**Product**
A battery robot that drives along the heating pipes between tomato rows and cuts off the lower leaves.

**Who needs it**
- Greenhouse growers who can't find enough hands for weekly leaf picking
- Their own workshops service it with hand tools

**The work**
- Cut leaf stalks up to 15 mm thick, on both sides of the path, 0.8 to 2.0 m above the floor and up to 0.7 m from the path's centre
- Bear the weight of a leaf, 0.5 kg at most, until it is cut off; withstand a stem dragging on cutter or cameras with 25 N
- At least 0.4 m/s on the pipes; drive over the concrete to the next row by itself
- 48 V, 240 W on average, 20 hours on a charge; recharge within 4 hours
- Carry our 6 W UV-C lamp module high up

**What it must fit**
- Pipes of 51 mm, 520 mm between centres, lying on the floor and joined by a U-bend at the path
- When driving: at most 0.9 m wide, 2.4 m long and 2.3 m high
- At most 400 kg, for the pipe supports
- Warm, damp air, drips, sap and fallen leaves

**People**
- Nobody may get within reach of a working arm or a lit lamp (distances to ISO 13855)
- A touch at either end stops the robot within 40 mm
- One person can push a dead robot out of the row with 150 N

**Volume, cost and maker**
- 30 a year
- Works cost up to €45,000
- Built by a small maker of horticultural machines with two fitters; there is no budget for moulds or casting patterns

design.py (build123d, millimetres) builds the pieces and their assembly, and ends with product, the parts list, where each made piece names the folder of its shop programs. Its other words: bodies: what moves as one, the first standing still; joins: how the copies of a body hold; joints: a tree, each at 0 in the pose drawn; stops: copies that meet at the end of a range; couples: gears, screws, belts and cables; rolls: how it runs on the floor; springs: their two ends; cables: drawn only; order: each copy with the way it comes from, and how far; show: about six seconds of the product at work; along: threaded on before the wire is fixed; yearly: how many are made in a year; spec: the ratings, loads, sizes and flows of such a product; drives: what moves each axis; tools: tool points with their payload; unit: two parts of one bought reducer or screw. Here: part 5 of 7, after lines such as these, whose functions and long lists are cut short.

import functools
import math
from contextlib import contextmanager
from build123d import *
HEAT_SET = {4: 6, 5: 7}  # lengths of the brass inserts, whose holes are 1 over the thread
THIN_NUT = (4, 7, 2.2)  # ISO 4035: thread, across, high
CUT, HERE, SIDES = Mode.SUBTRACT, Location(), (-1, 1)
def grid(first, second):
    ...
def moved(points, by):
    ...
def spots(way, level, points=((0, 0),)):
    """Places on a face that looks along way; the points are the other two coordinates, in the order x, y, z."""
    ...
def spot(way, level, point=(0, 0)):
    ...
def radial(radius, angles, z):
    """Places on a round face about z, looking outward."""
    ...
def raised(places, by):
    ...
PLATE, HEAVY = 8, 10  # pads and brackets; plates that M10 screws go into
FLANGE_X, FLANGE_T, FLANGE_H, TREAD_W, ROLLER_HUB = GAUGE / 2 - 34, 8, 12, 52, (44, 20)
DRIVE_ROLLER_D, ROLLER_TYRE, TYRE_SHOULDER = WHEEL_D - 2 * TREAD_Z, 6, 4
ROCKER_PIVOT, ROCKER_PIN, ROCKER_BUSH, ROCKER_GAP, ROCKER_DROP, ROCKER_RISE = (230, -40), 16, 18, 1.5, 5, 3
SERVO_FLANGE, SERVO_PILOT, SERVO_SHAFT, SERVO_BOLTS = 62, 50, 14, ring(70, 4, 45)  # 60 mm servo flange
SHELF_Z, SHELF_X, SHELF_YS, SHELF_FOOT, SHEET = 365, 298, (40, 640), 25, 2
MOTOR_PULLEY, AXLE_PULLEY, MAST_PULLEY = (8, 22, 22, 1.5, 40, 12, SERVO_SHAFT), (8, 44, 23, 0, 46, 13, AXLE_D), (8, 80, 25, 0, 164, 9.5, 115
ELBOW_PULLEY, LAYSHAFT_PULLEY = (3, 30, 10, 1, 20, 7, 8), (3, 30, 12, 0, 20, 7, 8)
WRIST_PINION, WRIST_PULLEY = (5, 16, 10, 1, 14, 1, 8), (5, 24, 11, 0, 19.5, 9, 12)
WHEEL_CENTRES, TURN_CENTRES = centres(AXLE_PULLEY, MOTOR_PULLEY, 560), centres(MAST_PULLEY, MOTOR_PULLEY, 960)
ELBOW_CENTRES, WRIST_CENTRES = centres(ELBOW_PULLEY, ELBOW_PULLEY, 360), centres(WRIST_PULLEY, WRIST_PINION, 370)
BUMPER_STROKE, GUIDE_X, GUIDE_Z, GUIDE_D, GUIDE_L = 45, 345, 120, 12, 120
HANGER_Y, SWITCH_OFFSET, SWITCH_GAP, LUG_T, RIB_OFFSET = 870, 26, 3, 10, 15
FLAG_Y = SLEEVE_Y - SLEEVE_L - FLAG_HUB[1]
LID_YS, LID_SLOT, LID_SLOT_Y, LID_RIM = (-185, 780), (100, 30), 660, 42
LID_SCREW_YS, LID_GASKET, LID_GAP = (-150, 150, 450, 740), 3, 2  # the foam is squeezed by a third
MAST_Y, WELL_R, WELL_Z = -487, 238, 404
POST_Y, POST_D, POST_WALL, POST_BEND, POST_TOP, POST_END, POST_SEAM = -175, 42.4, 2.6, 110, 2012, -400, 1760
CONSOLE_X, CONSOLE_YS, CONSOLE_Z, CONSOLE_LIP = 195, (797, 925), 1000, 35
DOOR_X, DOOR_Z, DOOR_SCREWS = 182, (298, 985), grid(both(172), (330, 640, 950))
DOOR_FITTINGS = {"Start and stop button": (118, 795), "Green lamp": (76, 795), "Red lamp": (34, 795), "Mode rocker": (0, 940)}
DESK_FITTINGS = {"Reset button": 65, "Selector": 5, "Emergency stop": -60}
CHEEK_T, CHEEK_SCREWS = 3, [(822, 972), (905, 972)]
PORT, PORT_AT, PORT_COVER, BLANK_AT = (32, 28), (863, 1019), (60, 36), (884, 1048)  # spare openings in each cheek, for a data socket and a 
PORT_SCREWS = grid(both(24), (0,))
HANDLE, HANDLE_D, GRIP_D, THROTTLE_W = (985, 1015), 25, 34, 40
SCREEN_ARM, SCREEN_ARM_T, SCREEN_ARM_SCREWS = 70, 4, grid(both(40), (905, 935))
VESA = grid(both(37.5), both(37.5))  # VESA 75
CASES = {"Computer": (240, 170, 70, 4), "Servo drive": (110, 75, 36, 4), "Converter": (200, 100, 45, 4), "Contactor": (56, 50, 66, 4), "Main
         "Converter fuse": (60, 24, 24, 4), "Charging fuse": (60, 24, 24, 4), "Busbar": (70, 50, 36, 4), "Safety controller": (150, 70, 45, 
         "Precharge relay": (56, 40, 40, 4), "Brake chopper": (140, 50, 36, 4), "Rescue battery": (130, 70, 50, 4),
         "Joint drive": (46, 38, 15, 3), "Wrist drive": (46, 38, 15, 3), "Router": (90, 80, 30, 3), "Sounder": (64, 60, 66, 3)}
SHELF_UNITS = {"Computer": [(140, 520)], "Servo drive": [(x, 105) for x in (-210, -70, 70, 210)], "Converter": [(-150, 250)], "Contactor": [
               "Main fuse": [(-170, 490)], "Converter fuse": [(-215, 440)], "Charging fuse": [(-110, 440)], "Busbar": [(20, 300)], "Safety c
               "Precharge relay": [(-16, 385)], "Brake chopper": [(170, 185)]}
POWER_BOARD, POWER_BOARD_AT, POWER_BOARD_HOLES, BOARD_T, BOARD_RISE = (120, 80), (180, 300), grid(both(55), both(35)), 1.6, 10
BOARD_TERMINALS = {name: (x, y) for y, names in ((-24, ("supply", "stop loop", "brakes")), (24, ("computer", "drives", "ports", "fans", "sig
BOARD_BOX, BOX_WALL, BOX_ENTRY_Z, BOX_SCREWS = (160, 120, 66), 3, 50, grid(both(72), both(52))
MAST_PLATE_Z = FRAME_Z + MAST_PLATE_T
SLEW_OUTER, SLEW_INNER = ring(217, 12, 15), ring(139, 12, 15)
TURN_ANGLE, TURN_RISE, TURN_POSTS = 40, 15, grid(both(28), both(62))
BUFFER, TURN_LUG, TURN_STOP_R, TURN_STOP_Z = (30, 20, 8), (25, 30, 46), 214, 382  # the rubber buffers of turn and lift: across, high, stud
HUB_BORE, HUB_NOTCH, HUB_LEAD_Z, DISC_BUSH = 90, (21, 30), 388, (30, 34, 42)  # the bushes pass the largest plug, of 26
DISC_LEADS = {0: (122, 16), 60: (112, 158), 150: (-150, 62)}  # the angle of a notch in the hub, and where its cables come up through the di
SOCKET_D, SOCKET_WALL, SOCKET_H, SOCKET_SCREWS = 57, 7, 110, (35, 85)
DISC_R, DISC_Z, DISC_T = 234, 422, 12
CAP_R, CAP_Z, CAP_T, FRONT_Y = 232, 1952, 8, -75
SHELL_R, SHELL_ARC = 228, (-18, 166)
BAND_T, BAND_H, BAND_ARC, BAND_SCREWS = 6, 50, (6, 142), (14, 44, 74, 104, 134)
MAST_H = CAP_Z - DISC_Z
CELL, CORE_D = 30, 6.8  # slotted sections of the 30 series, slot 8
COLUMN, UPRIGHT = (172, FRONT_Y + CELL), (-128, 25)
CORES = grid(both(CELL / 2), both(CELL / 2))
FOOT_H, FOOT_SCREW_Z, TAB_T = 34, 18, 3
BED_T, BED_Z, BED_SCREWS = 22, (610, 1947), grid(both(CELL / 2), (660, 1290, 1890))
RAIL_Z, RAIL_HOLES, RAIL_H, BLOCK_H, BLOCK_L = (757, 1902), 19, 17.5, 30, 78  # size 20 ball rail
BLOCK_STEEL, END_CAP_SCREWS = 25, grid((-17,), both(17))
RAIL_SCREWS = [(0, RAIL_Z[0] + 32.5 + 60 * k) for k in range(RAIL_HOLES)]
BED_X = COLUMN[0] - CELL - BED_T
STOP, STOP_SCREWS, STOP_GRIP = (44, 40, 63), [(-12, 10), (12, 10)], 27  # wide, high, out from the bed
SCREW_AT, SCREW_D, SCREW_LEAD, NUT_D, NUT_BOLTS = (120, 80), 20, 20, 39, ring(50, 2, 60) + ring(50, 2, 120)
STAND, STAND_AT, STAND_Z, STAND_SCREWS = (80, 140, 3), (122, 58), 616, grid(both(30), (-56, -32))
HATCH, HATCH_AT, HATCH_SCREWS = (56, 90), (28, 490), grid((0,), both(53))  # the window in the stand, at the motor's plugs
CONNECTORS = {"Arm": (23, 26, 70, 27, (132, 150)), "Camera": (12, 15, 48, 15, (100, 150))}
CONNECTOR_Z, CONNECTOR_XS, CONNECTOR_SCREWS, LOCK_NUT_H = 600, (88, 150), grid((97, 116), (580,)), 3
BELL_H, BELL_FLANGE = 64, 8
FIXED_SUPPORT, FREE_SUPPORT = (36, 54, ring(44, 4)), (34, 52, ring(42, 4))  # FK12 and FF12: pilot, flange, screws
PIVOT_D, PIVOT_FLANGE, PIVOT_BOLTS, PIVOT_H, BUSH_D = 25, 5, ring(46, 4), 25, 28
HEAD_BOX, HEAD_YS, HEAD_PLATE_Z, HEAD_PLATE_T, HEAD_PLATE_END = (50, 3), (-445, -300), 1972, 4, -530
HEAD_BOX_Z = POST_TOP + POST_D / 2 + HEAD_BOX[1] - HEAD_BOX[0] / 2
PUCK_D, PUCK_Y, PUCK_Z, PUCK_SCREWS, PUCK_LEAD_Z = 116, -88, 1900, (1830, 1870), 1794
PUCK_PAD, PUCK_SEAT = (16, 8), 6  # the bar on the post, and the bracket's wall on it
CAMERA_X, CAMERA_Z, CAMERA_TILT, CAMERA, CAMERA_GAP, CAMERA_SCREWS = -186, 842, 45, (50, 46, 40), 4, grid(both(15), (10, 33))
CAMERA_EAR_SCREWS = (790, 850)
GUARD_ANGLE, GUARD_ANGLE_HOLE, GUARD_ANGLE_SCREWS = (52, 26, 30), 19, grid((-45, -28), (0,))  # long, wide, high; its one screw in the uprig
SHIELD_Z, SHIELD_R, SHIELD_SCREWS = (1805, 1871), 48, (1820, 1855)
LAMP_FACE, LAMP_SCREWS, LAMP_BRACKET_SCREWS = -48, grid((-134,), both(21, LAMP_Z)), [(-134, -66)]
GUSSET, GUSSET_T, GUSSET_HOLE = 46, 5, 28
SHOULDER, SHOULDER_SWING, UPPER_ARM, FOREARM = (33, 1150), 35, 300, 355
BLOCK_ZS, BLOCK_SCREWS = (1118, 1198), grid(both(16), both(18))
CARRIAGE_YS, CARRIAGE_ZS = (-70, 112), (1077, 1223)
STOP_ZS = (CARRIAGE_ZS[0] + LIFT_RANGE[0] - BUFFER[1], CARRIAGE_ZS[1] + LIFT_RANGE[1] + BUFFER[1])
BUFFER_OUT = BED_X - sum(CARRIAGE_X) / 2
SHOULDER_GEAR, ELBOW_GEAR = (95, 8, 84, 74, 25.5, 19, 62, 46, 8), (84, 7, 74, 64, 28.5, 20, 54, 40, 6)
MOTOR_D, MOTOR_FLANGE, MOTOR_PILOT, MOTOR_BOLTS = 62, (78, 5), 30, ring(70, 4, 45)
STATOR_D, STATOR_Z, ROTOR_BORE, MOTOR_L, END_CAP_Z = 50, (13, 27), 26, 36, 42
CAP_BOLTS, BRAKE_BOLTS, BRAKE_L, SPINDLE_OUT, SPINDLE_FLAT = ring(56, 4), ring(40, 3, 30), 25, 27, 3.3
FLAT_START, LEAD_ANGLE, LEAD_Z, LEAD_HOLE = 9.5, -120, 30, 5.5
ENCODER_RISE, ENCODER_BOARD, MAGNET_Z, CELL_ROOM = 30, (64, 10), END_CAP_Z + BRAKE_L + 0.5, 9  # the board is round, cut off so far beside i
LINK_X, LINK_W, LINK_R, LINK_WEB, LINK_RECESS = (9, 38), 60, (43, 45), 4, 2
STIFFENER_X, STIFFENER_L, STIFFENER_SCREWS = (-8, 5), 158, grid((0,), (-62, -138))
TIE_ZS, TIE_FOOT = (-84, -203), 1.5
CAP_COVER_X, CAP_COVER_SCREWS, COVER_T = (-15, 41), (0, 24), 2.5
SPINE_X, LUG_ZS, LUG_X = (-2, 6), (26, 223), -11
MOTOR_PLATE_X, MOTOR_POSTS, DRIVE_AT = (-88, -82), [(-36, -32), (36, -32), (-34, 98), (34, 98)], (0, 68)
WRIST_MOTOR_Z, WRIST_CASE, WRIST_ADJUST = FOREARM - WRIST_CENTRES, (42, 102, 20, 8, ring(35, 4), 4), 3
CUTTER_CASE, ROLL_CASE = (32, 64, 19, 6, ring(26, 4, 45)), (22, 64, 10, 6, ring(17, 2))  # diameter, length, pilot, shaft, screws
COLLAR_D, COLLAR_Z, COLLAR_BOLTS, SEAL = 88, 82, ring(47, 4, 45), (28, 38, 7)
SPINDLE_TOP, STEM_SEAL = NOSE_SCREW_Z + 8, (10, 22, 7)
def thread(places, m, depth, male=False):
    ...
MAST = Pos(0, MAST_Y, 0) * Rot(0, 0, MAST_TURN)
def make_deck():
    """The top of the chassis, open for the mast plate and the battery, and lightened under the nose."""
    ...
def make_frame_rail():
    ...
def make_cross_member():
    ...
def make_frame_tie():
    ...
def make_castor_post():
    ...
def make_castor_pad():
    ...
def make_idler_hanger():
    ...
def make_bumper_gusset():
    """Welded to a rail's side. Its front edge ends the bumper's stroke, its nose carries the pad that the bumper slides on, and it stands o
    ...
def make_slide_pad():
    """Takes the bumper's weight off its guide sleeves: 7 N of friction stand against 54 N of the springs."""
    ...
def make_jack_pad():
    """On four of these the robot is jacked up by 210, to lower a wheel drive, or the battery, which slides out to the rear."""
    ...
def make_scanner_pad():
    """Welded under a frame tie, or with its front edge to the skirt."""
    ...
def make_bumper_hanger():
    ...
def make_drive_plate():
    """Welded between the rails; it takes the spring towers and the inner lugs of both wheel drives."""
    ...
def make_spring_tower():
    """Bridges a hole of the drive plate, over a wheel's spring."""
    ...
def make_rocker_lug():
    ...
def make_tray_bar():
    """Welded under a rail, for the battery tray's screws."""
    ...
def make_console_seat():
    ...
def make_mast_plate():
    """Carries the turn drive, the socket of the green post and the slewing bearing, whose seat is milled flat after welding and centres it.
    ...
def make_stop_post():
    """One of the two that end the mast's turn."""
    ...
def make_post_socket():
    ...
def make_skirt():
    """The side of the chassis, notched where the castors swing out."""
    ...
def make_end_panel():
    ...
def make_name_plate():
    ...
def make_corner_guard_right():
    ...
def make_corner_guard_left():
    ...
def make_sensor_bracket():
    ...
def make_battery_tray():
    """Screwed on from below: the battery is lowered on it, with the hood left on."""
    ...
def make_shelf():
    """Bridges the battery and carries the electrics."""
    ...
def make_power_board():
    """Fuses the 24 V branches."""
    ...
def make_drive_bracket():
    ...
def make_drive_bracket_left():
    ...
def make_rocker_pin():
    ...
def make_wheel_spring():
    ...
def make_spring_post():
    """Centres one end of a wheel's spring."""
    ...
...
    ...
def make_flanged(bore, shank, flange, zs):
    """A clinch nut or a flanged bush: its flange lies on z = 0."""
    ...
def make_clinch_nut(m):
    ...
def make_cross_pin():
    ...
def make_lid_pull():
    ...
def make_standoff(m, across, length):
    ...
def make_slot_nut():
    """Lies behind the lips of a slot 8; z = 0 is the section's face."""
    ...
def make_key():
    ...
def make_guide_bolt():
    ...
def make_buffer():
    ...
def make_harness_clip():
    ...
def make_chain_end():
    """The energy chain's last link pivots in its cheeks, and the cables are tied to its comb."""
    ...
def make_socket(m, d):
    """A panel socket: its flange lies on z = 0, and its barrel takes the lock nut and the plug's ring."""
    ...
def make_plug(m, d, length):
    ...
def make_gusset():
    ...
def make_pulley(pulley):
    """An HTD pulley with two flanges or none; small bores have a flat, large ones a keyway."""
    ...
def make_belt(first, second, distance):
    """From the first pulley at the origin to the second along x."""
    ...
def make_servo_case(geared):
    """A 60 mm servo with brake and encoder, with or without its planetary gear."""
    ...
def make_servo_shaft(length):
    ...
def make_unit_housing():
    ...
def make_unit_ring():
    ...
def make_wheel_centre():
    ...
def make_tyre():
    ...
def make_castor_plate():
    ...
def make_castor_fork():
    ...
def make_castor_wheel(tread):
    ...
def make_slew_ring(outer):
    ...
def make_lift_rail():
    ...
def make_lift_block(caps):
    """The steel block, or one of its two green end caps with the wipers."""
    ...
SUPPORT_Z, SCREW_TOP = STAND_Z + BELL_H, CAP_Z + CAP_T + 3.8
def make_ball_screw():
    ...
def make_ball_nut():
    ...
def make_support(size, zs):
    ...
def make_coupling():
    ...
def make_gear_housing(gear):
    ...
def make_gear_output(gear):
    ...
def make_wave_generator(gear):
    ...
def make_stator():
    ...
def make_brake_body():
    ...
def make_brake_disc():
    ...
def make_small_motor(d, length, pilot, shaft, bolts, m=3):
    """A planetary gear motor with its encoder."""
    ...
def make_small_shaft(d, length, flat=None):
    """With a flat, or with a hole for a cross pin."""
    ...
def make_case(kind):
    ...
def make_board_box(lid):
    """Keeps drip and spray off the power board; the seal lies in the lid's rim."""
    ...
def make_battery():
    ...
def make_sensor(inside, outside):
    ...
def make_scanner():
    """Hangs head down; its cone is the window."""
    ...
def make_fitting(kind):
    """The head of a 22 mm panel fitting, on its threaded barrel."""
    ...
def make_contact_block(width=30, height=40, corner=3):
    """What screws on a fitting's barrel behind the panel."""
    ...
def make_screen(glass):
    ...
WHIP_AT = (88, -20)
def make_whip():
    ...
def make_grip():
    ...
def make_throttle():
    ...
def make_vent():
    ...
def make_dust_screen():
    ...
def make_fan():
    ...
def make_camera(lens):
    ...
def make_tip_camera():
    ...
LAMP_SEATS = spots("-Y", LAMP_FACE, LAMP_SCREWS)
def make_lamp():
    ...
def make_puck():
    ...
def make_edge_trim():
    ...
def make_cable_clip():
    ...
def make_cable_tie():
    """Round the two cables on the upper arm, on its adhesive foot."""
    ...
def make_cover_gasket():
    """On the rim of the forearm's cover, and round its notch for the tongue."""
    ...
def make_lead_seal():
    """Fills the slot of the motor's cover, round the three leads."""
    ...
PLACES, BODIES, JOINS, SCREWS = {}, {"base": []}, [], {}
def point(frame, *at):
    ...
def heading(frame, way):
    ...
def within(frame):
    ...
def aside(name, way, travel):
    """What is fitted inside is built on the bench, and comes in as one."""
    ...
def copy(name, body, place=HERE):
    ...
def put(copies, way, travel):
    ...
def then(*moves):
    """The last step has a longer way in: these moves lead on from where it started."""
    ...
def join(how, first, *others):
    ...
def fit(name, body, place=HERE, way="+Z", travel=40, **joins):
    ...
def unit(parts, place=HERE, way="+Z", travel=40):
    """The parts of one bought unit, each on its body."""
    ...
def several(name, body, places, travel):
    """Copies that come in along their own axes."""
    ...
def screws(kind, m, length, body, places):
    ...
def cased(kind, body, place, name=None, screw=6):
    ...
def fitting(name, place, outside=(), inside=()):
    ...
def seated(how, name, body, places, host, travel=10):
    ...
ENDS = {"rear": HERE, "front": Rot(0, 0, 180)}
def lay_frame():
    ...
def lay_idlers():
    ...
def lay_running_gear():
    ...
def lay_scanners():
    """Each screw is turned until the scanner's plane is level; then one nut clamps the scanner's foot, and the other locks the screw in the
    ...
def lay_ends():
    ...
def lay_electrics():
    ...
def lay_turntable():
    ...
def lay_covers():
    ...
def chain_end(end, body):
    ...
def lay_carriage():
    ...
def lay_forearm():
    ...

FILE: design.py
def lay_arm():
    inner, outer = LINK_X
    with within(Pos(0, *SHOULDER) * Rot(-SHOULDER_SWING, 0, 0)):
        with aside("upper arm", "-X", 20):
            seated("glue", "Cable tie", "upper arm", spots("+X", outer, grid((0,), TIE_ZS)), fit("Upper arm", "upper arm"))
        screws("Cap", 4, 12, "upper arm", spots("-X", inner + 21, output_bolts(SHOULDER_GEAR)))
        fit("Inner link", "upper arm", way="-X", travel=20)
        screws("Cap", 5, 20, "upper arm", spots("-X", STIFFENER_X[0] + 5.5, STIFFENER_SCREWS))
        fit("Shoulder cover", "upper arm", way="-X", travel=60)
        screws("Button", 3, 8, "upper arm", raised([STIFFENER_SCREW_SEAT, LINK_SCREW_SEAT], COVER_T + 0.3))
        with within(Pos(0, 0, -UPPER_ARM)):
            with within(Rot(SHOULDER_SWING, 0, 0)), aside("forearm", "-X", 30):
                lay_forearm()
            screws("Cap", 4, 12, "upper arm", spots("+X", outer - 21, output_bolts(ELBOW_GEAR)))


def slot_nuts(places):
    put([copy("Slot nut", "mast", p * Rot(0, 0, 90)) for p in places], "+Z", MAST_H)


def lay_mast():
    disc_plate = fit("Mast disc", "mast", Pos(0, 0, DISC_Z))
    fit("Foot band", "mast", Pos(0, 0, DISC_Z), weld=disc_plate)
    fit("Turn lug", "mast", Pos(0, TURN_STOP_R), "-Z", weld=disc_plate)
    several("Buffer", "mast", [spot(way, s * TURN_LUG[0] / 2, (TURN_STOP_R, TURN_STOP_Z)) for s, way in zip(SIDES, ("-X", "+X"))], 15)
    seated("press", "Disc bush", "mast", spots("+Z", DISC_Z, DISC_LEADS.values()), disc_plate, 15)
    fit("Column", "mast", Pos(*COLUMN, DISC_Z))
    screws("Cap", 8, 30, "mast", spots("-Z", DISC_Z - DISC_T, moved(CORES, COLUMN)))
    feet_at, bed_at = moved(COLUMN_FEET, (0, DISC_Z)), moved(BED_SCREWS, (COLUMN[1], 0))
    slot_nuts(spots("-Y", FRONT_Y, feet_at) + spots("-X", COLUMN[0] - CELL, bed_at))
    fit("Column foot", "mast", Pos(COLUMN[0], FRONT_Y, DISC_Z), "-Y")
    screws("Button", 5, 10, "mast", spots("-Y", FRONT_Y - TAB_T, feet_at))
    with within(Pos(BED_X, COLUMN[1])):
        fit("Rail bed", "mast", way="-X")
        screws("Sunk", 5, 30, "mast", spots("-X", 0, BED_SCREWS))
        fit("Lift rail", "mast", way="-X")
        screws("Cap", 5, 20, "mast", spots("-X", 8.5 - RAIL_H, RAIL_SCREWS))
        for z in BLOCK_ZS:
            with within(Pos(0, 0, z)), aside(f"block at {z}", "+Z", 900):
                fit("Lift block", "carriage")
                for turn in (180, 0):
                    with within(Rot(turn, 0, 0)):
                        fit("Block end cap", "carriage", Pos(0, 0, BLOCK_STEEL))
                        screws("Cap", 2.5, 16, "carriage", spots("+Z", BLOCK_L / 2 - 3, END_CAP_SCREWS))
        for turn, z in zip((180, 0), STOP_ZS):
            with within(Pos(0, 0, z) * Rot(turn, 0, 0)):
                fit("Lift stop", "mast", way="-X")
                screws("Cap", 5, 40, "mast", spots("-X", -STOP_GRIP, STOP_SCREWS))
                then((-STOP[2], 0, 0))
                several("Buffer", "mast", spots("-Z", 0, [(-BUFFER_OUT, 0)]), 15)
    with aside("lift drive", "+Z", 40):
        stand = fit("Lift stand", "mast", Pos(*STAND_AT, DISC_Z + PLATE))
        fit("Stand top", "mast", Pos(*STAND_AT, STAND_Z), weld=stand)
        fit("Stand foot", "mast", Pos(*STAND_AT, DISC_Z), "-Z", weld=stand)
        with within(Pos(*SCREW_AT, STAND_Z)):
            _, shaft = unit({"Lift motor": "mast", "Lift motor shaft": "lift screw"}, Pos(0, 0, -PLATE) * Rot(0, 0, -90), "-Z", 240)
            coupling = fit("Coupling", "lift screw", Pos(0, 0, 6), clamp=shaft)
            fit("Coupling bell", "mast", travel=60)
            screws("Cap", 5, 25, "mast", spots("+Z", BELL_FLANGE, SERVO_BOLTS))
        with within(spot("-X", STAND_AT[0] - STAND[0] / 2, HATCH_AT)):
            fit("Stand hatch", "mast", travel=10)
            screws("Button", 4, 6, "mast", spots("+Z", SHEET, HATCH_SCREWS))
    screws("Cap", 6, 20, "mast", spots("-Z", DISC_Z - DISC_T, moved(STAND_SCREWS, STAND_AT)))
    fit("Connector plate", "mast", way="+Y")
    screws("Button", 4, 6, "mast", spots("+Y", STAND_BACK + SHEET, CONNECTOR_SCREWS))
    for name, (*_, at) in CONNECTORS.items():
        with within(Pos(*at, CONNECTOR_Z)):
            fit(name + " socket", "mast", travel=30)
            fit(name + " lock nut", "mast", Pos(0, 0, -SHEET - LOCK_NUT_H), "-Z", 25)
            fit(name + " plug", "mast", Pos(0, 0, -7), "-Z", 20)
    with within(Pos(*SCREW_AT)):
        with aside("ball screw", "+Z", 50):
            screw = copy("Ball screw", "lift screw")
            put([screw, copy("Ball nut", "carriage", spot("-Z", CARRIAGE_ZS[0]))], "+Z", 40)
            fit("Nut block", "carriage", Pos(0, 0, CARRIAGE_ZS[0]), travel=920)
            screws("Cap", 5, 20, "carriage", spots("-Z", CARRIAGE_ZS[0] - 10, NUT_BOLTS))
            _, sleeve = unit({"Fixed support": "mast", "Fixed support sleeve": "lift screw"}, Pos(0, 0, SUPPORT_Z), "-Z", 70)
            join("press", sleeve, screw)  # drawn tight by the support's lock nut
        join("clamp", coupling, screw)
        screws("Cap", 4, 18, "mast", spots("+Z", SUPPORT_Z + 10, FIXED_SUPPORT[2]))
    lay_carriage()
    lay_arm()
    x = UPRIGHT[0]
    fit("Upright", "mast", Pos(*UPRIGHT, DISC_Z))
    screws("Cap", 8, 30, "mast", spots("-Z", DISC_Z - DISC_T, [UPRIGHT]))
    ahead, beside = grid((x,), (DISC_Z + FOOT_SCREW_Z, *CAMERA_EAR_SCREWS, *SHIELD_SCREWS)), [corner * spot("-X", 0, (0, GUARD_ANGLE_HOLE)) for corner in GUARD_CORNERS]
    gussets = [Pos(x + s * CELL / 2, UPRIGHT[1], CAP_Z) * Rot(0, 0, 90 - 90 * s) for s in SIDES]
    slot_nuts(spots("-Y", UPRIGHT_FRONT, ahead) + [spot("-X", UPRIGHT_LEFT, (p.position.Y, p.position.Z)) for p in beside] + [g * spot("+X", 0, (0, -GUSSET_HOLE)) for g in gussets])
    fit("Upright foot", "mast", Pos(x, UPRIGHT_FRONT, DISC_Z), "-Y")
    fit("Lamp shield", "mast", way="-Y")
    for corner in GUARD_CORNERS:
        fit("Guard angle", "mast", corner, "-X")
    screws("Button", 5, 10, "mast", raised(beside, TAB_T))
    fit("Camera guard", "mast", way="-X", travel=60)
    screws("Cap", 4, 6, "mast", [corner * p for corner in GUARD_CORNERS for p in spots("-Z", -SHEET, GUARD_ANGLE_SCREWS)])
    with aside("mast camera", "-Y", 70):
        fit("Camera bracket", "mast")
        with within(CAMERA_SEAT * Pos(0, 0, CAMERA_GAP)):
            unit({"Mast camera": "mast", "Camera lens": "mast"})
            screws("Button", 4, 10, "mast", raised(CAMERA_FEET, TAB_T))
    screws("Button", 5, 10, "mast", spots("-Y", UPRIGHT_FRONT - TAB_T, ahead))
    for place in gussets:
        with within(place):
            fit("Gusset", "mast", way="+X")
            screws("Button", 5, 12, "mast", spots("+X", GUSSET_T, [(0, -GUSSET_HOLE)]))
    with aside("shell", "+Z", MAST_H + 30):
        seated("press", "Insert M4", "mast", CHAIN_SEATS + CHAIN_INSERTS["fixed"], fit("Chain block", "mast"))
        chain_end("fixed", "mast")
        shell = fit("Mast shell", "mast", Pos(0, 0, DISC_Z), travel=MAST_H)
        screws("Button", 4, 8, "mast", raised(CHAIN_SEATS, SHEET))
    fit("Edge trim", "mast", Pos(0, 0, DISC_Z), travel=MAST_H + 30, clamp=shell)
    with aside("cap", "+Z", 90):
        cap = fit("Mast cap", "mast", Pos(0, 0, CAP_Z))
        fit("Top band", "mast", Pos(0, 0, CAP_Z - BAND_H), "-Z", weld=cap)
        fit("Lamp bracket", "mast", way="-Z")
        screws("Button", 4, 8, "mast", spots("-Z", CAP_Z - SHEET, LAMP_BRACKET_SCREWS))
        fit("UV lamp", "mast", way="+Y")
        screws("Button", 4, 8, "mast", raised(LAMP_SEATS, SHEET))
    top = CAP_Z + CAP_T
    screws("Button", 8, 25, "mast", spots("+Z", top, moved(CORES, COLUMN) + [UPRIGHT]))
    screws("Button", 5, 12, "mast", spots("-Z", CAP_Z - GUSSET_T, GUSSET_SCREWS))
    then((0, 0, -200), (0, -400, 0))
    screws("Button", 4, 8, "mast", radial(SHELL_R, BAND_SCREWS, DISC_Z + BAND_H / 2))
    top_screws = radial(SHELL_R, BAND_SCREWS, CAP_Z - BAND_H / 2)
    screws("Button", 4, 14, "mast", top_screws)
    for place in top_screws:
        several("Thin nut M4", "mast", [place * spot("-Z", -SHEET - BAND_T - 0.04)], 8)
        then((0, 0, -120), (-place.position.X, 0, 0), (0, -600, 0))
    with within(Pos(*SCREW_AT, top)):
        unit({"Free support": "mast", "Free support ring": "lift screw"})
        screws("Button", 4, 14, "mast", spots("+Z", 7, FREE_SUPPORT[2]))
        fit("End washer", "lift screw", Pos(0, 0, 4), travel=10)
        screws("Button", 4, 10, "lift screw", spots("+Z", 5))
    fit("Pivot pin", "mast", Pos(0, 0, top))
    screws("Button", 4, 12, "mast", spots("+Z", top + PIVOT_FLANGE, PIVOT_BOLTS))


def lay_post():
    with aside("post", "+Z", 320):
        post = fit("Post bend", "base", Pos(0, POST_Y, POST_SEAM))
        fit("Green post", "base", Pos(0, POST_Y, MAST_PLATE_Z), "-Z", weld=post)
        head = fit("Head box", "base", spot("+Y", HEAD_YS[0], (0, HEAD_BOX_Z)), "-Y", 120, weld=post)
        plate = fit("Head plate", "base", Pos(0, MAST_Y, HEAD_PLATE_Z), "+X", weld=head)
        fit("Pivot bush", "base", Pos(0, MAST_Y, HEAD_PLATE_Z + HEAD_PLATE_T), travel=10, press=plate)
        with within(Pos(0, POST_Y, PUCK_Z)):
            fit("Aerial pad", "base", way="+Y", weld=post)
            fit("Aerial bracket", "base", way="+Y")
            screws("Button", 5, 12, "base", spots("+Y", PUCK_PAD_Y + PUCK_SEAT, PUCK_PAD_SCREWS))
            seated("snap", "Small grommet", "base", spots("+Y", POST_D / 2, [(0, PUCK_LEAD_Z - PUCK_Z)]), post)
            fit("Puck aerial", "base", Pos(0, PUCK_Y - POST_Y))
            screws("Button", 6, 16, "base", spots("-Z", -8, [(0, PUCK_Y - POST_Y)]))
    for z in SOCKET_SCREWS:
        with within(spot("+Y", POST_Y, (0, MAST_PLATE_Z + z))):
            with aside(f"post screw at {z}", "+Z", 80):
                screws("Cap", 6, 16, "base", spots("+Z", POST_D / 2 + 16))
                fit("Thin nut M6", "base", Pos(0, 0, SOCKET_D / 2), "-Z", 15)
        then((0, 0, 400))
    with aside("lid", "+Z", 500):
        seated("glue", "Lid pull", "base", raised([on_top(0, LID_SLOT_Y)], LID_GAP + SHEET), fit("Hood lid", "base"), 25)
    then((0, 1300, 0))
    screws("Button", 4, 10, "base", raised(LID_SCREWS, LID_GAP + SHEET))


def lay_controls():
    with aside("door", "+Y", 60):
        fit("Console door", "base", Pos(0, CONSOLE_YS[1]))
        for name, at in DOOR_FITTINGS.items():
            fitting(name, spot("+Y", CONSOLE_YS[1] + SHEET, at))
    screws("Button", 4, 8, "base", spots("+Y", CONSOLE_YS[1] + SHEET, DOOR_SCREWS))
    with aside("desk", "+Z", 70):
        desk = fit("Desk", "base")
        for s, way in zip(SIDES, ("-X", "+X")):
            cheek = fit("Desk cheek", "base", Pos(s * (CONSOLE_X + CHEEK_T / 2), 0), way, weld=desk)
            seated("snap", "Blanking plug", "base", spots(way, s * (CONSOLE_X + CHEEK_T), [BLANK_AT]), cheek)
            with within(spot(way, s * (CONSOLE_X + CHEEK_T), PORT_AT)):
                fit("Port cover", "base", travel=10)
                screws("Button", 3, 6, "base", spots("+Z", SHEET, PORT_SCREWS))
        for name, x in DESK_FITTINGS.items():
            fitting(name, DESK * Pos(x, 0))
        with aside("handle", "+Y", 70):
            bar = fit("Handle bar", "base", spot("+X", 0, HANDLE))
            fit("Throttle", "base", spot("+X", 0, HANDLE), "+X", 220, clamp=bar)
            for grip in several("Grip", "base", [spot("+X", THROTTLE_W / 2, HANDLE), spot("-X", -THROTTLE_W / 2, HANDLE)], 190):
                join("press", grip, bar)
        screws("Button", 6, 16, "base", [spot("+X", CONSOLE_X + CHEEK_T, HANDLE), spot("-X", -CONSOLE_X - CHEEK_T, HANDLE)])
    screws("Button", 5, 10, "base", spots("+X", CONSOLE_X + CHEEK_T, CHEEK_SCREWS) + spots("-X", -CONSOLE_X - CHEEK_T, CHEEK_SCREWS))
    with aside("screen", "-Y", 60):
        fit("Screen arm", "base")
        with within(SCREEN_BACK):
            unit({"Screen": "base", "Screen glass": "base"})
            screws("Button", 4, 10, "base", spots("-Z", -SCREEN_ARM_T, VESA))
            several("Whip aerial", "base", spots("-Z", 0, [WHIP_AT]), 10)
        cased("Router", "base", ROUTER, screw=5)
        cased("Sounder", "base", SOUNDER, screw=5)
    screws("Button", 5, 10, "base", spots("-Y", CONSOLE_YS[0] - SCREEN_ARM_T, SCREEN_ARM_SCREWS))


lay_frame()
lay_idlers()
lay_ends()
lay_running_gear()
lay_scanners()
lay_electrics()
lay_turntable()
lay_covers()
with within(MAST):
    with aside("mast", "+Z", 150):
        lay_mast()
    screws("Sunk", 8, 120, "mast", spots("+Z", DISC_Z, SLEW_INNER))
    then((0, 0, 70), (0, -500, 0))
lay_post()
lay_controls()


def copies(name, piece):
    return [place * piece for place in PLACES[name]]


if __name__ == "__main__":
    assembly = Compound(children=[
        *copies("Deck", make_deck()),  # Deck
        *copies("Clinch nut M5", make_clinch_nut(5)),  # Clinch nut M5
        *copies("Frame rail", make_frame_rail()),  # Frame rail
        *copies("Frame tie", make_frame_tie()),  # Frame tie
        *copies("Scanner pad", make_scanner_pad()),  # Scanner pad
        *copies("Bumper gusset", make_bumper_gusset()),  # Bumper gusset
        *copies("Bumper hanger", make_bumper_hanger()),  # Bumper hanger
        *copies("Jack pad", make_jack_pad()),  # Jack pad
        *copies("Cross member", make_cross_member()),  # Cross member
        *copies("Castor post", make_castor_post()),  # Castor post
        *copies("Castor pad", make_castor_pad()),  # Castor pad
        *copies("Idler hanger", make_idler_hanger()),  # Idler hanger
        *copies("Drive plate", make_drive_plate()),  # Drive plate
        *copies("Spring tower", make_spring_tower()),  # Spring tower
        *copies("Rocker lug", make_rocker_lug()),  # Rocker lug
        *copies("Tray bar", make_tray_bar()),  # Tray bar
        *copies("Console seat", make_console_seat()),  # Console seat
        *copies("Mast plate", make_mast_plate()),  # Mast plate
        *copies("Post socket", make_post_socket()),  # Post socket
        *copies("Stop post", make_stop_post()),  # Stop post
        *copies("Skirt", make_skirt()),  # Skirt
        *copies("Sensor bracket", make_sensor_bracket()),  # Sensor bracket
        *copies("Hood bracket", make_hood_bracket()),  # Hood bracket
        *copies("Nose bracket", make_nose_bracket()),  # Nose bracket
        *copies("End panel", make_end_panel()),  # End panel
        *copies("Corner guard left", make_corner_guard_left()),  # Corner guard left
        *copies("Insert M4", make_ring(5, 4, (-HEAT_SET[4], 0))),  # Insert M4
        *copies("Corner guard right", make_corner_guard_right()),  # Corner guard right
        *copies("Name plate", make_name_plate()),  # Name plate
        *copies("Slide pad", make_slide_pad()),  # Slide pad
        *copies("Guide sleeve", make_guide_sleeve()),  # Guide sleeve
        *copies("Bumper switch", make_sensor(15, HANGER_Y - PLATE / 2 - FLAG_Y - SWITCH_GAP)),  # Bumper switch
        *copies("Scanner", make_scanner()),  # Scanner
        *copies("Bumper spring", make_bumper_spring()),  # Bumper spring
        *copies("Bumper top", make_bumper_top()),  # Bumper top
        *copies("Rear bumper band", make_rear_bumper_band()),  # Rear bumper band
        *copies("Bumper lug", make_bumper_lug()),  # Bumper lug
        *copies("Bumper rib", make_bumper_rib()),  # Bumper rib
        *copies("Guide bolt", make_guide_bolt()),  # Guide bolt
        *copies("Bumper flag", make_bumper_flag()),  # Bumper flag
        *copies("Front bumper band", make_front_bumper_band()),  # Front bumper band
        *copies("Clinch nut M4", make_clinch_nut(4)),  # Clinch nut M4
        *copies("Bumper insert", make_bumper_insert()),  # Bumper insert
        *copies("Bearing unit housing", make_unit_housing()),  # Bearing unit housing
        *copies("Bearing unit ring", make_unit_ring()),  # Bearing unit ring
        *copies("Washer M10", make_ring(20, 10.5, (0, 2))),  # Washer M10
        *copies("Idler axle", make_idler_axle()),  # Idler axle
        *copies("Idler roller", make_idler_roller()),  # Idler roller
        *copies("Drive axle", make_drive_axle()),  # Drive axle
        *copies("Key", make_key()),  # Key
        *copies("Axle pulley", make_pulley(AXLE_PULLEY)),  # Axle pulley
        *copies("Drive roller", make_drive_roller()),  # Drive roller
        *copies("Roller tyre", make_ring(DRIVE_ROLLER_D, DRIVE_ROLLER_D - 2 * ROLLER_TYRE, (0, FLANGE_T + TREAD_W - TYRE_SHOULDER))),  # Roller tyre
        *copies("Drive bracket", make_drive_bracket()),  # Drive bracket
        *copies("Drive bracket left", make_drive_bracket_left()),  # Drive bracket left
        *copies("Rocker bush", make_flanged(ROCKER_PIN + 0.06, ROCKER_BUSH, 24, (-11, 1))),  # Rocker bush
        *copies("Wheel centre", make_wheel_centre()),  # Wheel centre
        *copies("Tyre", make_tyre()),  # Tyre
        *copies("Axle washer", make_ring(30, 6.4, (0, 2))),  # Axle washer
        *copies("Idler screw with thread lock", make_screw("Cap", 6, 14)),  # Idler screw with thread lock
        *copies("Gear motor", make_servo_case(True)),  # Gear motor
        *copies("Gear motor shaft", make_servo_shaft(45)),  # Gear motor shaft
        *copies("Washer M6", make_ring(12, 6.4, (0, 1.6))),  # Washer M6
        *copies("Motor pulley", make_pulley(MOTOR_PULLEY)),  # Motor pulley
        *copies("Wheel belt", make_belt(AXLE_PULLEY, MOTOR_PULLEY, WHEEL_CENTRES)),  # Wheel belt
        *copies("Wheel spring", make_wheel_spring()),  # Wheel spring
        *copies("Rocker pin", make_rocker_pin()),  # Rocker pin
        *copies("Spring post", make_spring_post()),  # Spring post

        *copies("Belt guard", make_belt_guard()),  # Belt guard
        *copies("Insert M5", make_ring(6, 5, (-HEAT_SET[5], 0))),  # Insert M5
        *copies("Castor plate", make_castor_plate()),  # Castor plate
        *copies("Castor fork", make_castor_fork()),  # Castor fork
        *copies("Castor centre", make_castor_wheel(False)),  # Castor centre
        *copies("Castor tread", make_castor_wheel(True)),  # Castor tread
        *copies("Floor sensor", make_sensor(30, 14)),  # Floor sensor
        *copies("Grommet", make_grommet("Grommet")),  # Grommet
        *copies("Battery tray", make_battery_tray()),  # Battery tray
        *copies("Clinch nut M6", make_clinch_nut(6)),  # Clinch nut M6
        *copies("Battery", make_battery()),  # Battery
        *copies("Shelf", make_shelf()),  # Shelf
        *copies("Clinch nut M3", make_clinch_nut(3)),  # Clinch nut M3
        *copies("Harness grommet", make_grommet("Harness grommet")),  # Harness grommet
        *copies("Computer", make_case("Computer")),  # Computer
        *copies("Servo drive", make_case("Servo drive")),  # Servo drive
        *copies("Converter", make_case("Converter")),  # Converter
        *copies("Contactor", make_case("Contactor")),  # Contactor
        *copies("Main fuse", make_case("Main fuse")),  # Main fuse
        *copies("Converter fuse", make_case("Converter fuse")),  # Converter fuse
        *copies("Charging fuse", make_case("Charging fuse")),  # Charging fuse
        *copies("Busbar", make_case("Busbar")),  # Busbar
        *copies("Safety controller", make_case("Safety controller")),  # Safety controller
        *copies("Precharge relay", make_case("Precharge relay")),  # Precharge relay
        *copies("Brake chopper", make_case("Brake chopper")),  # Brake chopper
        *copies("Board box", make_board_box(False)),  # Board box
        *copies("Board box lid", make_board_box(True)),  # Board box lid
        *copies("Board standoff", make_standoff(3, 5.5, BOARD_RISE)),  # Board standoff
        *copies("Power board", make_power_board()),  # Power board
        *copies("Slewing outer ring", make_slew_ring(True)),  # Slewing outer ring
        *copies("Slewing inner ring", make_slew_ring(False)),  # Slewing inner ring
        *copies("Mast pulley", make_pulley(MAST_PULLEY)),  # Mast pulley
        *copies("Mast hub", make_mast_hub()),  # Mast hub
        *copies("Harness clip", make_harness_clip()),  # Harness clip
        *copies("Motor spacer", make_ring(14, 6.4, (0, TURN_RISE))),  # Motor spacer
        *copies("Turn motor plate", make_turn_motor_plate()),  # Turn motor plate
        *copies("Turn belt", make_belt(MAST_PULLEY, MOTOR_PULLEY, TURN_CENTRES)),  # Turn belt
        *copies("Console body", make_console_body()),  # Console body
        *copies("Console foot", make_console_foot()),  # Console foot
        *copies("Niche right", make_niche_right()),  # Niche right
        *copies("Niche left", make_niche_left()),  # Niche left
        *copies("Rescue battery", make_case("Rescue battery")),  # Rescue battery
        *copies("Hood top", make_hood_top()),  # Hood top
        *copies("Well collar", make_well_collar()),  # Well collar
        *copies("Hood batten", make_hood_batten()),  # Hood batten
        *copies("Hood side right", make_hood_side_right()),  # Hood side right
        *copies("Hood corner right", make_hood_corner_right()),  # Hood corner right
        *copies("Hood side left", make_hood_side_left()),  # Hood side left
        *copies("Hood corner left", make_hood_corner_left()),  # Hood corner left
        *copies("Lid gasket", make_lid_gasket()),  # Lid gasket
        *copies("Vent", make_vent()),  # Vent
        *copies("Lock nut M3", make_nut(3, 5.5, 2.4, 1.6)),  # Lock nut M3
        *copies("Dust screen", make_dust_screen()),  # Dust screen
        *copies("Fan", make_fan()),  # Fan
        *copies("Key switch", make_fitting("Key switch")),  # Key switch
        *copies("Contact block", make_contact_block()),  # Contact block
        *copies("Isolator", make_fitting("Isolator")),  # Isolator
        *copies("Isolator body", make_contact_block(40, 48)),  # Isolator body
        *copies("Charging socket", make_fitting("Charging socket")),  # Charging socket
        *copies("Socket shell", make_contact_block(34, 34, 16)),  # Socket shell
        *copies("Brake release", make_fitting("Brake release")),  # Brake release
        *copies("Mast disc", make_mast_disc()),  # Mast disc
        *copies("Foot band", make_top_band()),  # Foot band
        *copies("Turn lug", make_turn_lug()),  # Turn lug
        *copies("Buffer", make_buffer()),  # Buffer
        *copies("Disc bush", make_flanged(*DISC_BUSH, (-DISC_T, 1))),  # Disc bush
        *copies("Column", make_column()),  # Column
        *copies("Slot nut", make_slot_nut()),  # Slot nut
        *copies("Column foot", make_column_foot()),  # Column foot
        *copies("Rail bed", make_rail_bed()),  # Rail bed
        *copies("Lift rail", make_lift_rail()),  # Lift rail
        *copies("Lift block", make_lift_block(False)),  # Lift block
        *copies("Block end cap", make_lift_block(True)),  # Block end cap
        *copies("Lift stop", make_lift_stop()),  # Lift stop
        *copies("Lift stand", make_lift_stand()),  # Lift stand
        *copies("Stand top", make_stand_top()),  # Stand top
        *copies("Stand foot", make_stand_foot()),  # Stand foot
        *copies("Stand hatch", make_stand_hatch()),  # Stand hatch
        *copies("Connector plate", make_connector_plate()),  # Connector plate
        *copies("Arm socket", make_socket(*CONNECTORS["Arm"][:2])),  # Arm socket
        *copies("Arm lock nut", make_nut(CONNECTORS["Arm"][0], CONNECTORS["Arm"][3], LOCK_NUT_H)),  # Arm lock nut
        *copies("Arm plug", make_plug(*CONNECTORS["Arm"][:3])),  # Arm plug
        *copies("Camera socket", make_socket(*CONNECTORS["Camera"][:2])),  # Camera socket
        *copies("Camera lock nut", make_nut(CONNECTORS["Camera"][0], CONNECTORS["Camera"][3], LOCK_NUT_H)),  # Camera lock nut
        *copies("Camera plug", make_plug(*CONNECTORS["Camera"][:3])),  # Camera plug
        *copies("Lift motor", make_servo_case(False)),  # Lift motor
        *copies("Lift motor shaft", make_servo_shaft(30)),  # Lift motor shaft
        *copies("Coupling", make_coupling()),  # Coupling
        *copies("Coupling bell", make_coupling_bell()),  # Coupling bell
        *copies("Ball screw", make_ball_screw()),  # Ball screw
        *copies("Ball nut", make_ball_nut()),  # Ball nut
        *copies("Nut block", make_nut_block()),  # Nut block
        *copies("Fixed support", make_support(FIXED_SUPPORT, (-17, 10))),  # Fixed support
        *copies("Fixed support sleeve", make_ring(20, 12, (-14, 20))),  # Fixed support sleeve
        *copies("Carriage", make_carriage()),  # Carriage
        *copies("Shoulder gear", make_gear_housing(SHOULDER_GEAR)),  # Shoulder gear
        *copies("Shoulder gear output", make_gear_output(SHOULDER_GEAR)),  # Shoulder gear output
        *copies("Shoulder wave generator", make_wave_generator(SHOULDER_GEAR)),  # Shoulder wave generator
        *copies("Motor housing", make_motor_housing()),  # Motor housing
        *copies("Lead bush", make_flanged(4, LEAD_HOLE, 9.5, (-5.25, 0.75))),  # Lead bush
        *copies("Bearing 688 outer ring", make_race("688", True)),  # Bearing 688 outer ring
        *copies("Bearing 688 inner ring", make_race("688", False)),  # Bearing 688 inner ring
        *copies("Stator", make_stator()),  # Stator
        *copies("Rotor shaft", make_rotor_shaft()),  # Rotor shaft
        *copies("Rotor magnets", make_ring(33.8, ROTOR_BORE, STATOR_Z)),  # Rotor magnets
        *copies("Motor end cap", make_motor_end_cap()),  # Motor end cap
        *copies("Encoder standoff", make_standoff(3, 5.5, ENCODER_RISE)),  # Encoder standoff
        *copies("Brake", make_brake_body()),  # Brake
        *copies("Brake disc", make_brake_disc()),  # Brake disc
        *copies("Encoder magnet", make_ring(6, 0, (0, 2.5))),  # Encoder magnet
        *copies("Encoder board", make_encoder_board()),  # Encoder board
        *copies("Motor cover", make_motor_cover()),  # Motor cover
        *copies("Motor gasket", make_ring(MOTOR_D + 5, MOTOR_D, (0, 6))),  # Motor gasket
        *copies("Lead seal", make_lead_seal()),  # Lead seal
        *copies("Carriage tail", make_carriage_tail()),  # Carriage tail
        *copies("Chain anchor", make_chain_anchor()),  # Chain anchor
        *copies("Chain moving end", make_chain_end()),  # Chain moving end
        *copies("Joint drive", make_case("Joint drive")),  # Joint drive
        *copies("Carriage apron", make_carriage_apron()),  # Carriage apron
        *copies("Upper arm", make_upper_arm()),  # Upper arm
        *copies("Inner link", make_inner_link()),  # Inner link
        *copies("Shoulder cover", make_shoulder_cover()),  # Shoulder cover
        *copies("Forearm spine", make_forearm_spine()),  # Forearm spine
        *copies("Elbow gear", make_gear_housing(ELBOW_GEAR)),  # Elbow gear
        *copies("Elbow gear output", make_gear_output(ELBOW_GEAR)),  # Elbow gear output
        *copies("Elbow wave generator", make_wave_generator(ELBOW_GEAR)),  # Elbow wave generator
        *copies("Forearm standoff", make_standoff(4, 8, SPINE_X[0] - MOTOR_PLATE_X[1])),  # Forearm standoff
        *copies("Elbow layshaft", make_elbow_layshaft()),  # Elbow layshaft
        *copies("Layshaft housing", make_layshaft_housing()),  # Layshaft housing
        *copies("Elbow motor plate", make_elbow_motor_plate()),  # Elbow motor plate
        *copies("Wrist drive", make_case("Wrist drive")),  # Wrist drive
        *copies("Elbow pulley", make_pulley(ELBOW_PULLEY)),  # Elbow pulley
        *copies("Layshaft pulley", make_pulley(LAYSHAFT_PULLEY)),  # Layshaft pulley
        *copies("Elbow belt", make_belt(ELBOW_PULLEY, ELBOW_PULLEY, ELBOW_CENTRES)),  # Elbow belt
        *copies("Tongue", make_tongue()),  # Tongue
        *copies("Wrist barrel", make_wrist_barrel()),  # Wrist barrel
        *copies("Wrist spacer", make_wrist_spacer()),  # Wrist spacer
        *copies("Bearing 6803 outer ring", make_race("6803", True)),  # Bearing 6803 outer ring
        *copies("Bearing 6803 inner ring", make_race("6803", False)),  # Bearing 6803 inner ring
        *copies("Wrist shaft", make_wrist_shaft()),  # Wrist shaft
        *copies("Wrist pulley", make_pulley(WRIST_PULLEY)),  # Wrist pulley
        *copies("End washer", make_ring(14, 4.3, (0, 1))),  # End washer
        *copies("Wrist motor", make_small_motor(*WRIST_CASE)),  # Wrist motor
        *copies("Wrist motor shaft", make_small_shaft(WRIST_CASE[3], 20.5, SPINDLE_FLAT)),  # Wrist motor shaft
        *copies("Wrist pinion", make_pulley(WRIST_PINION)),  # Wrist pinion
        *copies("Wrist belt", make_belt(WRIST_PULLEY, WRIST_PINION, WRIST_CENTRES)),  # Wrist belt
        *copies("Tongue lid", make_tongue_lid()),  # Tongue lid
        *copies("Forearm cover", make_forearm_cover()),  # Forearm cover
        *copies("Cover gasket", make_cover_gasket()),  # Cover gasket
        *copies("Elbow grommet", make_grommet("Elbow grommet")),  # Elbow grommet
        *copies("Tool grommet", make_grommet("Tool grommet")),  # Tool grommet
        *copies("Cable clip", make_cable_clip()),  # Cable clip
        *copies("Cable tie", make_cable_tie()),  # Cable tie
        *copies("Tool block", make_tool_block()),  # Tool block
        *copies("Cutter motor", make_small_motor(*CUTTER_CASE)),  # Cutter motor
        *copies("Cutter motor shaft", make_small_shaft(CUTTER_CASE[3], 16)),  # Cutter motor shaft
        *copies("Roll motor", make_small_motor(*ROLL_CASE)),  # Roll motor
        *copies("Roll motor shaft", make_small_shaft(ROLL_CASE[3], 16)),  # Roll motor shaft
        *copies("Small grommet", make_grommet("Small grommet")),  # Small grommet
        *copies("Roll pinion", make_roll_pinion()),  # Roll pinion
        *copies("Cross pin", make_cross_pin()),  # Cross pin
        *copies("Blade stem", make_blade_stem()),  # Blade stem
        *copies("Neck", make_neck()),  # Neck
        *copies("Bearing 6805 outer ring", make_race("6805", True)),  # Bearing 6805 outer ring
        *copies("Bearing 6805 inner ring", make_race("6805", False)),  # Bearing 6805 inner ring
        *copies("Neck spacer", make_neck_spacer()),  # Neck spacer
        *copies("Spindle spacer", make_spindle_spacer()),  # Spindle spacer
        *copies("Camera collar", make_camera_collar()),  # Camera collar
        *copies("Roll seal", make_ring(SEAL[1], SEAL[0], (0, SEAL[2]))),  # Roll seal
        *copies("Roll spindle", make_roll_spindle()),  # Roll spindle
        *copies("Roll gear", make_roll_gear()),  # Roll gear
        *copies("Stem seal", make_ring(STEM_SEAL[1], STEM_SEAL[0], (0, STEM_SEAL[2]))),  # Stem seal
        *copies("Nose", make_nose()),  # Nose
        *copies("Blade", make_blade()),  # Blade
        *copies("Tool lid", make_tool_lid()),  # Tool lid
        *copies("Tip camera", make_tip_camera()),  # Tip camera
        *copies("Upright", make_upright()),  # Upright
        *copies("Upright foot", make_upright_foot()),  # Upright foot
        *copies("Lamp shield", make_lamp_shield()),  # Lamp shield
        *copies("Camera guard", make_camera_guard()),  # Camera guard
        *copies("Guard angle", make_guard_angle()),  # Guard angle
        *copies("Camera bracket", make_camera_bracket()),  # Camera bracket
        *copies("Mast camera", make_camera(False)),  # Mast camera
        *copies("Camera lens", make_camera(True)),  # Camera lens
        *copies("Gusset", make_gusset()),  # Gusset
        *copies("Mast shell", make_mast_shell()),  # Mast shell
        *copies("Chain block", make_chain_block()),  # Chain block
        *copies("Chain fixed end", make_chain_end()),  # Chain fixed end
        *copies("Edge trim", make_edge_trim()),  # Edge trim
        *copies("Mast cap", make_mast_cap()),  # Mast cap
        *copies("Top band", make_top_band()),  # Top band
        *copies("Lamp bracket", make_lamp_bracket()),  # Lamp bracket
        *copies("UV lamp", make_lamp()),  # UV lamp
        *copies("Free support", make_support(FREE_SUPPORT, (-CAP_T, 7))),  # Free support
        *copies("Free support ring", make_ring(20, 10, (-4, 4))),  # Free support ring
        *copies("Pivot pin", make_pivot_pin()),  # Pivot pin
        *copies("Post bend", make_post_bend()),  # Post bend
        *copies("Green post", make_green_post()),  # Green post
        *copies("Head box", make_head_box()),  # Head box
        *copies("Head plate", make_head_plate()),  # Head plate
        *copies("Pivot bush", make_flanged(PIVOT_D + 0.05, BUSH_D, 35, (-10, 1.5))),  # Pivot bush
        *copies("Aerial pad", make_aerial_pad()),  # Aerial pad
        *copies("Aerial bracket", make_aerial_bracket()),  # Aerial bracket
        *copies("Puck aerial", make_puck()),  # Puck aerial
        *copies("Thin nut M6", make_nut(6, 10, 3)),  # Thin nut M6
        *copies("Thin nut M4", make_nut(*THIN_NUT)),  # Thin nut M4
        *copies("Hood lid", make_hood_lid()),  # Hood lid
        *copies("Lid pull", make_lid_pull()),  # Lid pull
        *copies("Console door", make_console_door()),  # Console door
        *copies("Start and stop button", make_fitting("Start and stop button")),  # Start and stop button
        *copies("Green lamp", make_fitting("Green lamp")),  # Green lamp
        *copies("Red lamp", make_fitting("Red lamp")),  # Red lamp
        *copies("Mode rocker", make_fitting("Mode rocker")),  # Mode rocker
        *copies("Desk", make_desk()),  # Desk
        *copies("Desk cheek", make_desk_cheek()),  # Desk cheek
        *copies("Blanking plug", make_blanking_plug()),  # Blanking plug
        *copies("Port cover", make_port_cover()),  # Port cover
        *copies("Reset button", make_fitting("Reset button")),  # Reset button
        *copies("Selector", make_fitting("Selector")),  # Selector
        *copies("Emergency stop", make_fitting("Emergency stop")),  # Emergency stop
        *copies("Handle bar", make_handle_bar()),  # Handle bar
        *copies("Throttle", make_throttle()),  # Throttle
        *copies("Grip", make_grip()),  # Grip
        *copies("Screen arm", make_screen_arm()),  # Screen arm
        *copies("Screen", make_screen(False)),  # Screen
        *copies("Screen glass", make_screen(True)),  # Screen glass
        *copies("Whip aerial", make_whip()),  # Whip aerial
        *copies("Router", make_case("Router")),  # Router
        *copies("Sounder", make_case("Sounder")),  # Sounder
        *copies("Button screw M3x6", make_screw("Button", 3, 6)),  # Button screw M3x6
        *copies("Button screw M3x8", make_screw("Button", 3, 8)),  # Button screw M3x8
        *copies("Button screw M3x10", make_screw("Button", 3, 10)),  # Button screw M3x10
        *copies("Button screw M3x12", make_screw("Button", 3, 12)),  # Button screw M3x12
        *copies("Button screw M3x20", make_screw("Button", 3, 20)),  # Button screw M3x20
        *copies("Button screw M4x6", make_screw("Button", 4, 6)),  # Button screw M4x6
        *copies("Button screw M4x8", make_screw("Button", 4, 8)),  # Button screw M4x8
        *copies("Button screw M4x10", make_screw("Button", 4, 10)),  # Button screw M4x10
        *copies("Button screw M4x12", make_screw("Button", 4, 12)),  # Button screw M4x12
        *copies("Button screw M4x14", make_screw("Button", 4, 14)),  # Button screw M4x14
        *copies("Button screw M4x16", make_screw("Button", 4, 16)),  # Button screw M4x16
        *copies("Button screw M5x8", make_screw("Button", 5, 8)),  # Button screw M5x8
        *copies("Button screw M5x10", make_screw("Button", 5, 10)),  # Button screw M5x10
        *copies("Button screw M5x12", make_screw("Button", 5, 12)),  # Button screw M5x12
        *copies("Button screw M5x16", make_screw("Button", 5, 16)),  # Button screw M5x16
        *copies("Button screw M6x16", make_screw("Button", 6, 16)),  # Button screw M6x16
        *copies("Button screw M8x12", make_screw("Button", 8, 12)),  # Button screw M8x12
        *copies("Button screw M8x25", make_screw("Button", 8, 25)),  # Button screw M8x25
        *copies("Cap screw M2x6", make_screw("Cap", 2, 6)),  # Cap screw M2x6
        *copies("Cap screw M2.5x16", make_screw("Cap", 2.5, 16)),  # Cap screw M2.5x16
        *copies("Cap screw M3x5", make_screw("Cap", 3, 5)),  # Cap screw M3x5
        *copies("Cap screw M3x6", make_screw("Cap", 3, 6)),  # Cap screw M3x6
        *copies("Cap screw M3x10", make_screw("Cap", 3, 10)),  # Cap screw M3x10
        *copies("Cap screw M3x12", make_screw("Cap", 3, 12)),  # Cap screw M3x12
        *copies("Cap screw M3x14", make_screw("Cap", 3, 14)),  # Cap screw M3x14
        *copies("Cap screw M3x16", make_screw("Cap", 3, 16)),  # Cap screw M3x16
        *copies("Cap screw M3x30", make_screw("Cap", 3, 30)),  # Cap screw M3x30
        *copies("Cap screw M4x6", make_screw("Cap", 4, 6)),  # Cap screw M4x6
        *copies("Cap screw M4x12", make_screw("Cap", 4, 12)),  # Cap screw M4x12
        *copies("Cap screw M4x16", make_screw("Cap", 4, 16)),  # Cap screw M4x16
        *copies("Cap screw M4x18", make_screw("Cap", 4, 18)),  # Cap screw M4x18
        *copies("Cap screw M5x20", make_screw("Cap", 5, 20)),  # Cap screw M5x20
        *copies("Cap screw M5x25", make_screw("Cap", 5, 25)),  # Cap screw M5x25
        *copies("Cap screw M5x40", make_screw("Cap", 5, 40)),  # Cap screw M5x40
        *copies("Cap screw M6x12", make_screw("Cap", 6, 12)),  # Cap screw M6x12
        *copies("Cap screw M6x14", make_screw("Cap", 6, 14)),  # Cap screw M6x14
        *copies("Cap screw M6x16", make_screw("Cap", 6, 16)),  # Cap screw M6x16
        *copies("Cap screw M6x18", make_screw("Cap", 6, 18)),  # Cap screw M6x18
        *copies("Cap screw M6x20", make_screw("Cap", 6, 20)),  # Cap screw M6x20
        *copies("Cap screw M6x30", make_screw("Cap", 6, 30)),  # Cap screw M6x30
        *copies("Cap screw M8x12", make_screw("Cap", 8, 12)),  # Cap screw M8x12
        *copies("Cap screw M8x14", make_screw("Cap", 8, 14)),  # Cap screw M8x14
        *copies("Cap screw M8x30", make_screw("Cap", 8, 30)),  # Cap screw M8x30
        *copies("Cap screw M10x12", make_screw("Cap", 10, 12)),  # Cap screw M10x12
        *copies("Cap screw M10x25", make_screw("Cap", 10, 25)),  # Cap screw M10x25
        *copies("Set screw M3x5", make_screw("Set", 3, 5)),  # Set screw M3x5
        *copies("Set screw M4x6", make_screw("Set", 4, 6)),  # Set screw M4x6
        *copies("Set screw M5x10", make_screw("Set", 5, 10)),  # Set screw M5x10
        *copies("Set screw M6x6", make_screw("Set", 6, 6)),  # Set screw M6x6
        *copies("Set screw M6x10", make_screw("Set", 6, 10)),  # Set screw M6x10
        *copies("Set screw M6x12", make_screw("Set", 6, 12)),  # Set screw M6x12
        *copies("Sunk screw M5x30", make_screw("Sunk", 5, 30)),  # Sunk screw M5x30
        *copies("Sunk screw M8x120", make_screw("Sunk", 8, 120)),  # Sunk screw M8x120
    ])


# ================================================================ the product
GREEN, GREY, BLACK = "#13a04b paint", "#43464e paint", "#111216 paint"
ALU, STEEL, ZINC, RUBBER = "aluminium", "bright steel", "zinc steel", "black rubber"
GEAR_MOTOR = "servo gear motor 48 V 400 W, 60 mm flange, planetary 15 to 1, 18 N m, with brake and multi-turn absolute encoder"
LIFT_MOTOR = "servo motor 48 V 400 W, 60 mm flange, 1.27 N m, with brake 1.3 N m and multi-turn encoder"
CASTOR = "industrial castor with a swivelling fork that springs back in line when lifted, 100 x 32 polyurethane on aluminium, 150 kg"
INSERT_BEARING = "insert ball bearing for a 20 shaft in a two-bolt cast housing, UCFL204, 12.8 kN"
SLEWING = "bolted crossed roller bearing 115 x 240 x 28, sealed, static 135 kN"
BALL_RAIL = "profile rail 20 with two carriages, 1145 long, 17.8 kN"
BALL_SCREW = "ball screw 20 x 20 with flanged nut, 11.1 kN, ends machined to order"
SHOULDER_UNIT = "strain wave reducer, high-torque unit 20 with crossed roller bearing, 160 to 1, 52 N m"
ELBOW_UNIT = "strain wave reducer, unit 17 with crossed roller bearing, 100 to 1, 24 N m"
FRAMELESS = "frameless torque motor 50 x 14, bore 26, 48 V, 0.42 N m"
BRAKE = "spring-applied brake 0.5 N m, 24 V, bore 6, 46 x 25, flange"
WRIST_MOTOR = "brushless planetary gear motor 42 mm, 48 V 40 W, 60 rpm, 3.5 N m, with brake and battery-free multi-turn absolute encoder"
ROLL_MOTOR = "brushless planetary gear motor 22 mm, 48 V 30 W, 180 rpm, 1.2 N m, with battery-free multi-turn absolute encoder"
CUTTER_MOTOR = "brushless planetary gear motor 32 mm, 48 V 20 W, 35 rpm, 3 N m, with battery-free multi-turn absolute encoder"
BARREL = thread(spots("+Z", 0), 22, 14, True)
STANDARDS = {"Cap": "ISO4762", "Button": "ISO7380", "Sunk": "ISO10642", "Set": "ISO4026"}


def made(folder, material, finish, **more):
    return {"folder": folder, "material": material, "finish": finish, **more}


def bought(name, finish, grams=None, threads=None, **more):
    return {"bought": name, "finish": finish, **({"grams": grams} if grams else {}), **({"threads": threads} if threads else {}), **more}


def joint(name, on, frame, way, moves=None, kind="hinge", **more):
    return {"name": name, "type": kind, "on": on, "moves": moves or name, "at": point(frame, 0, 0, 0), "axis": heading(frame, way), **more}


def drive(name, by, rated, peak, speed, brake=True):
    return {"joint": name, "by": by, "rated": rated, "peak": peak, "speed": speed, "brake": brake}


GUIDES = [(end, n + 2 * k + 1, frame * Pos(s * GUIDE_X, 0, GUIDE_Z)) for k, (end, frame) in enumerate(ENDS.items()) for n, s in enumerate(SIDES)]

def cable(d, finish, *legs):
    """Each leg is a body, a frame and corners in it. Corners are rounded; one that names a way is passed in that way."""
    corners, through = [(body, frame, Vector(point(frame, *p[:3])), p[3:]) for body, frame, *points in legs for p in points], []
    for k, (body, frame, here, way) in enumerate(corners):
        before, after = (corners[min(max(j, 0), len(corners) - 1)][2] - here for j in (k - 1, k + 1))
        if way or not (before.length and after.length):
            stops = [(here, Vector(heading(frame, *way)) if way else after - before)]
        else:
            back = min(5 * d * math.tan(math.radians(after.get_angle(-before)) / 2), 0.49 * before.length, 0.49 * after.length)
            stops = [(here + before.normalized() * back, -before), (here + after.normalized() * back, after)] if back > 0.5 else [(here, after)]
        through += [[body, [round(c, 2) for c in at], [round(c, 4) for c in along.normalized()]] for at, along in stops]
    return {"d": d, "finish": finish, "through": through}


def base(*corners):
    return "base", HERE, *corners


def plug(kind, x=0, k=0, out=30):
    """A socket of a unit on the shelf, and the corner ahead of it."""
    at = SHELF_UNITS[kind][k]
    y = at[1] - CASES[kind][1] / 2 - 3
    return [(at[0] + x, y, SHELF_Z + 8), (at[0] + x, y - out, SHELF_Z + 8)]


def stud(kind, side, k=0, rise=50):
    (x, y), top = SHELF_UNITS[kind][k], SHELF_Z + CASES[kind][2] + 10
    return [(x + side * CASES[kind][0] / 3.5, y, z) for z in (top, top + rise)]


def terminal(name):
    """A terminal on the power board, and the way out through its grommet in the box."""
    (x, y), out = moved([BOARD_TERMINALS[name]], POWER_BOARD_AT)[0], POWER_BOARD_AT[1] + math.copysign(BOARD_BOX[1] / 2 + 25, BOARD_TERMINALS[name][1])
    return [(x, y, SHELF_Z + BOX_WALL + BOARD_RISE + BOARD_T), (x, y, SHELF_Z + BOX_ENTRY_Z), (x, out, SHELF_Z + BOX_ENTRY_Z)]


def safety(way):
    """One of the safety controller's row of sockets."""
    return plug("Safety controller", 3.6 * way - 48, out=22)


def over(start, end, z):
    """From one socket to another, across the shelf at a height."""
    lifted = lambda run: [*(run[:-1] if run[-2][:2] == run[-1][:2] else run), (*run[-1][:2], z)]
    return lifted(start) + lifted(end)[::-1]


def down_to(socket, z):
    return [(*socket[-1][:2], z), *socket[::-1]]


def behind(place, x=0, out=30):
    """The terminals of a panel fitting."""
    return [tuple(point(place, x, 0, -SHEET - 36 - z)) for z in (0, out)]
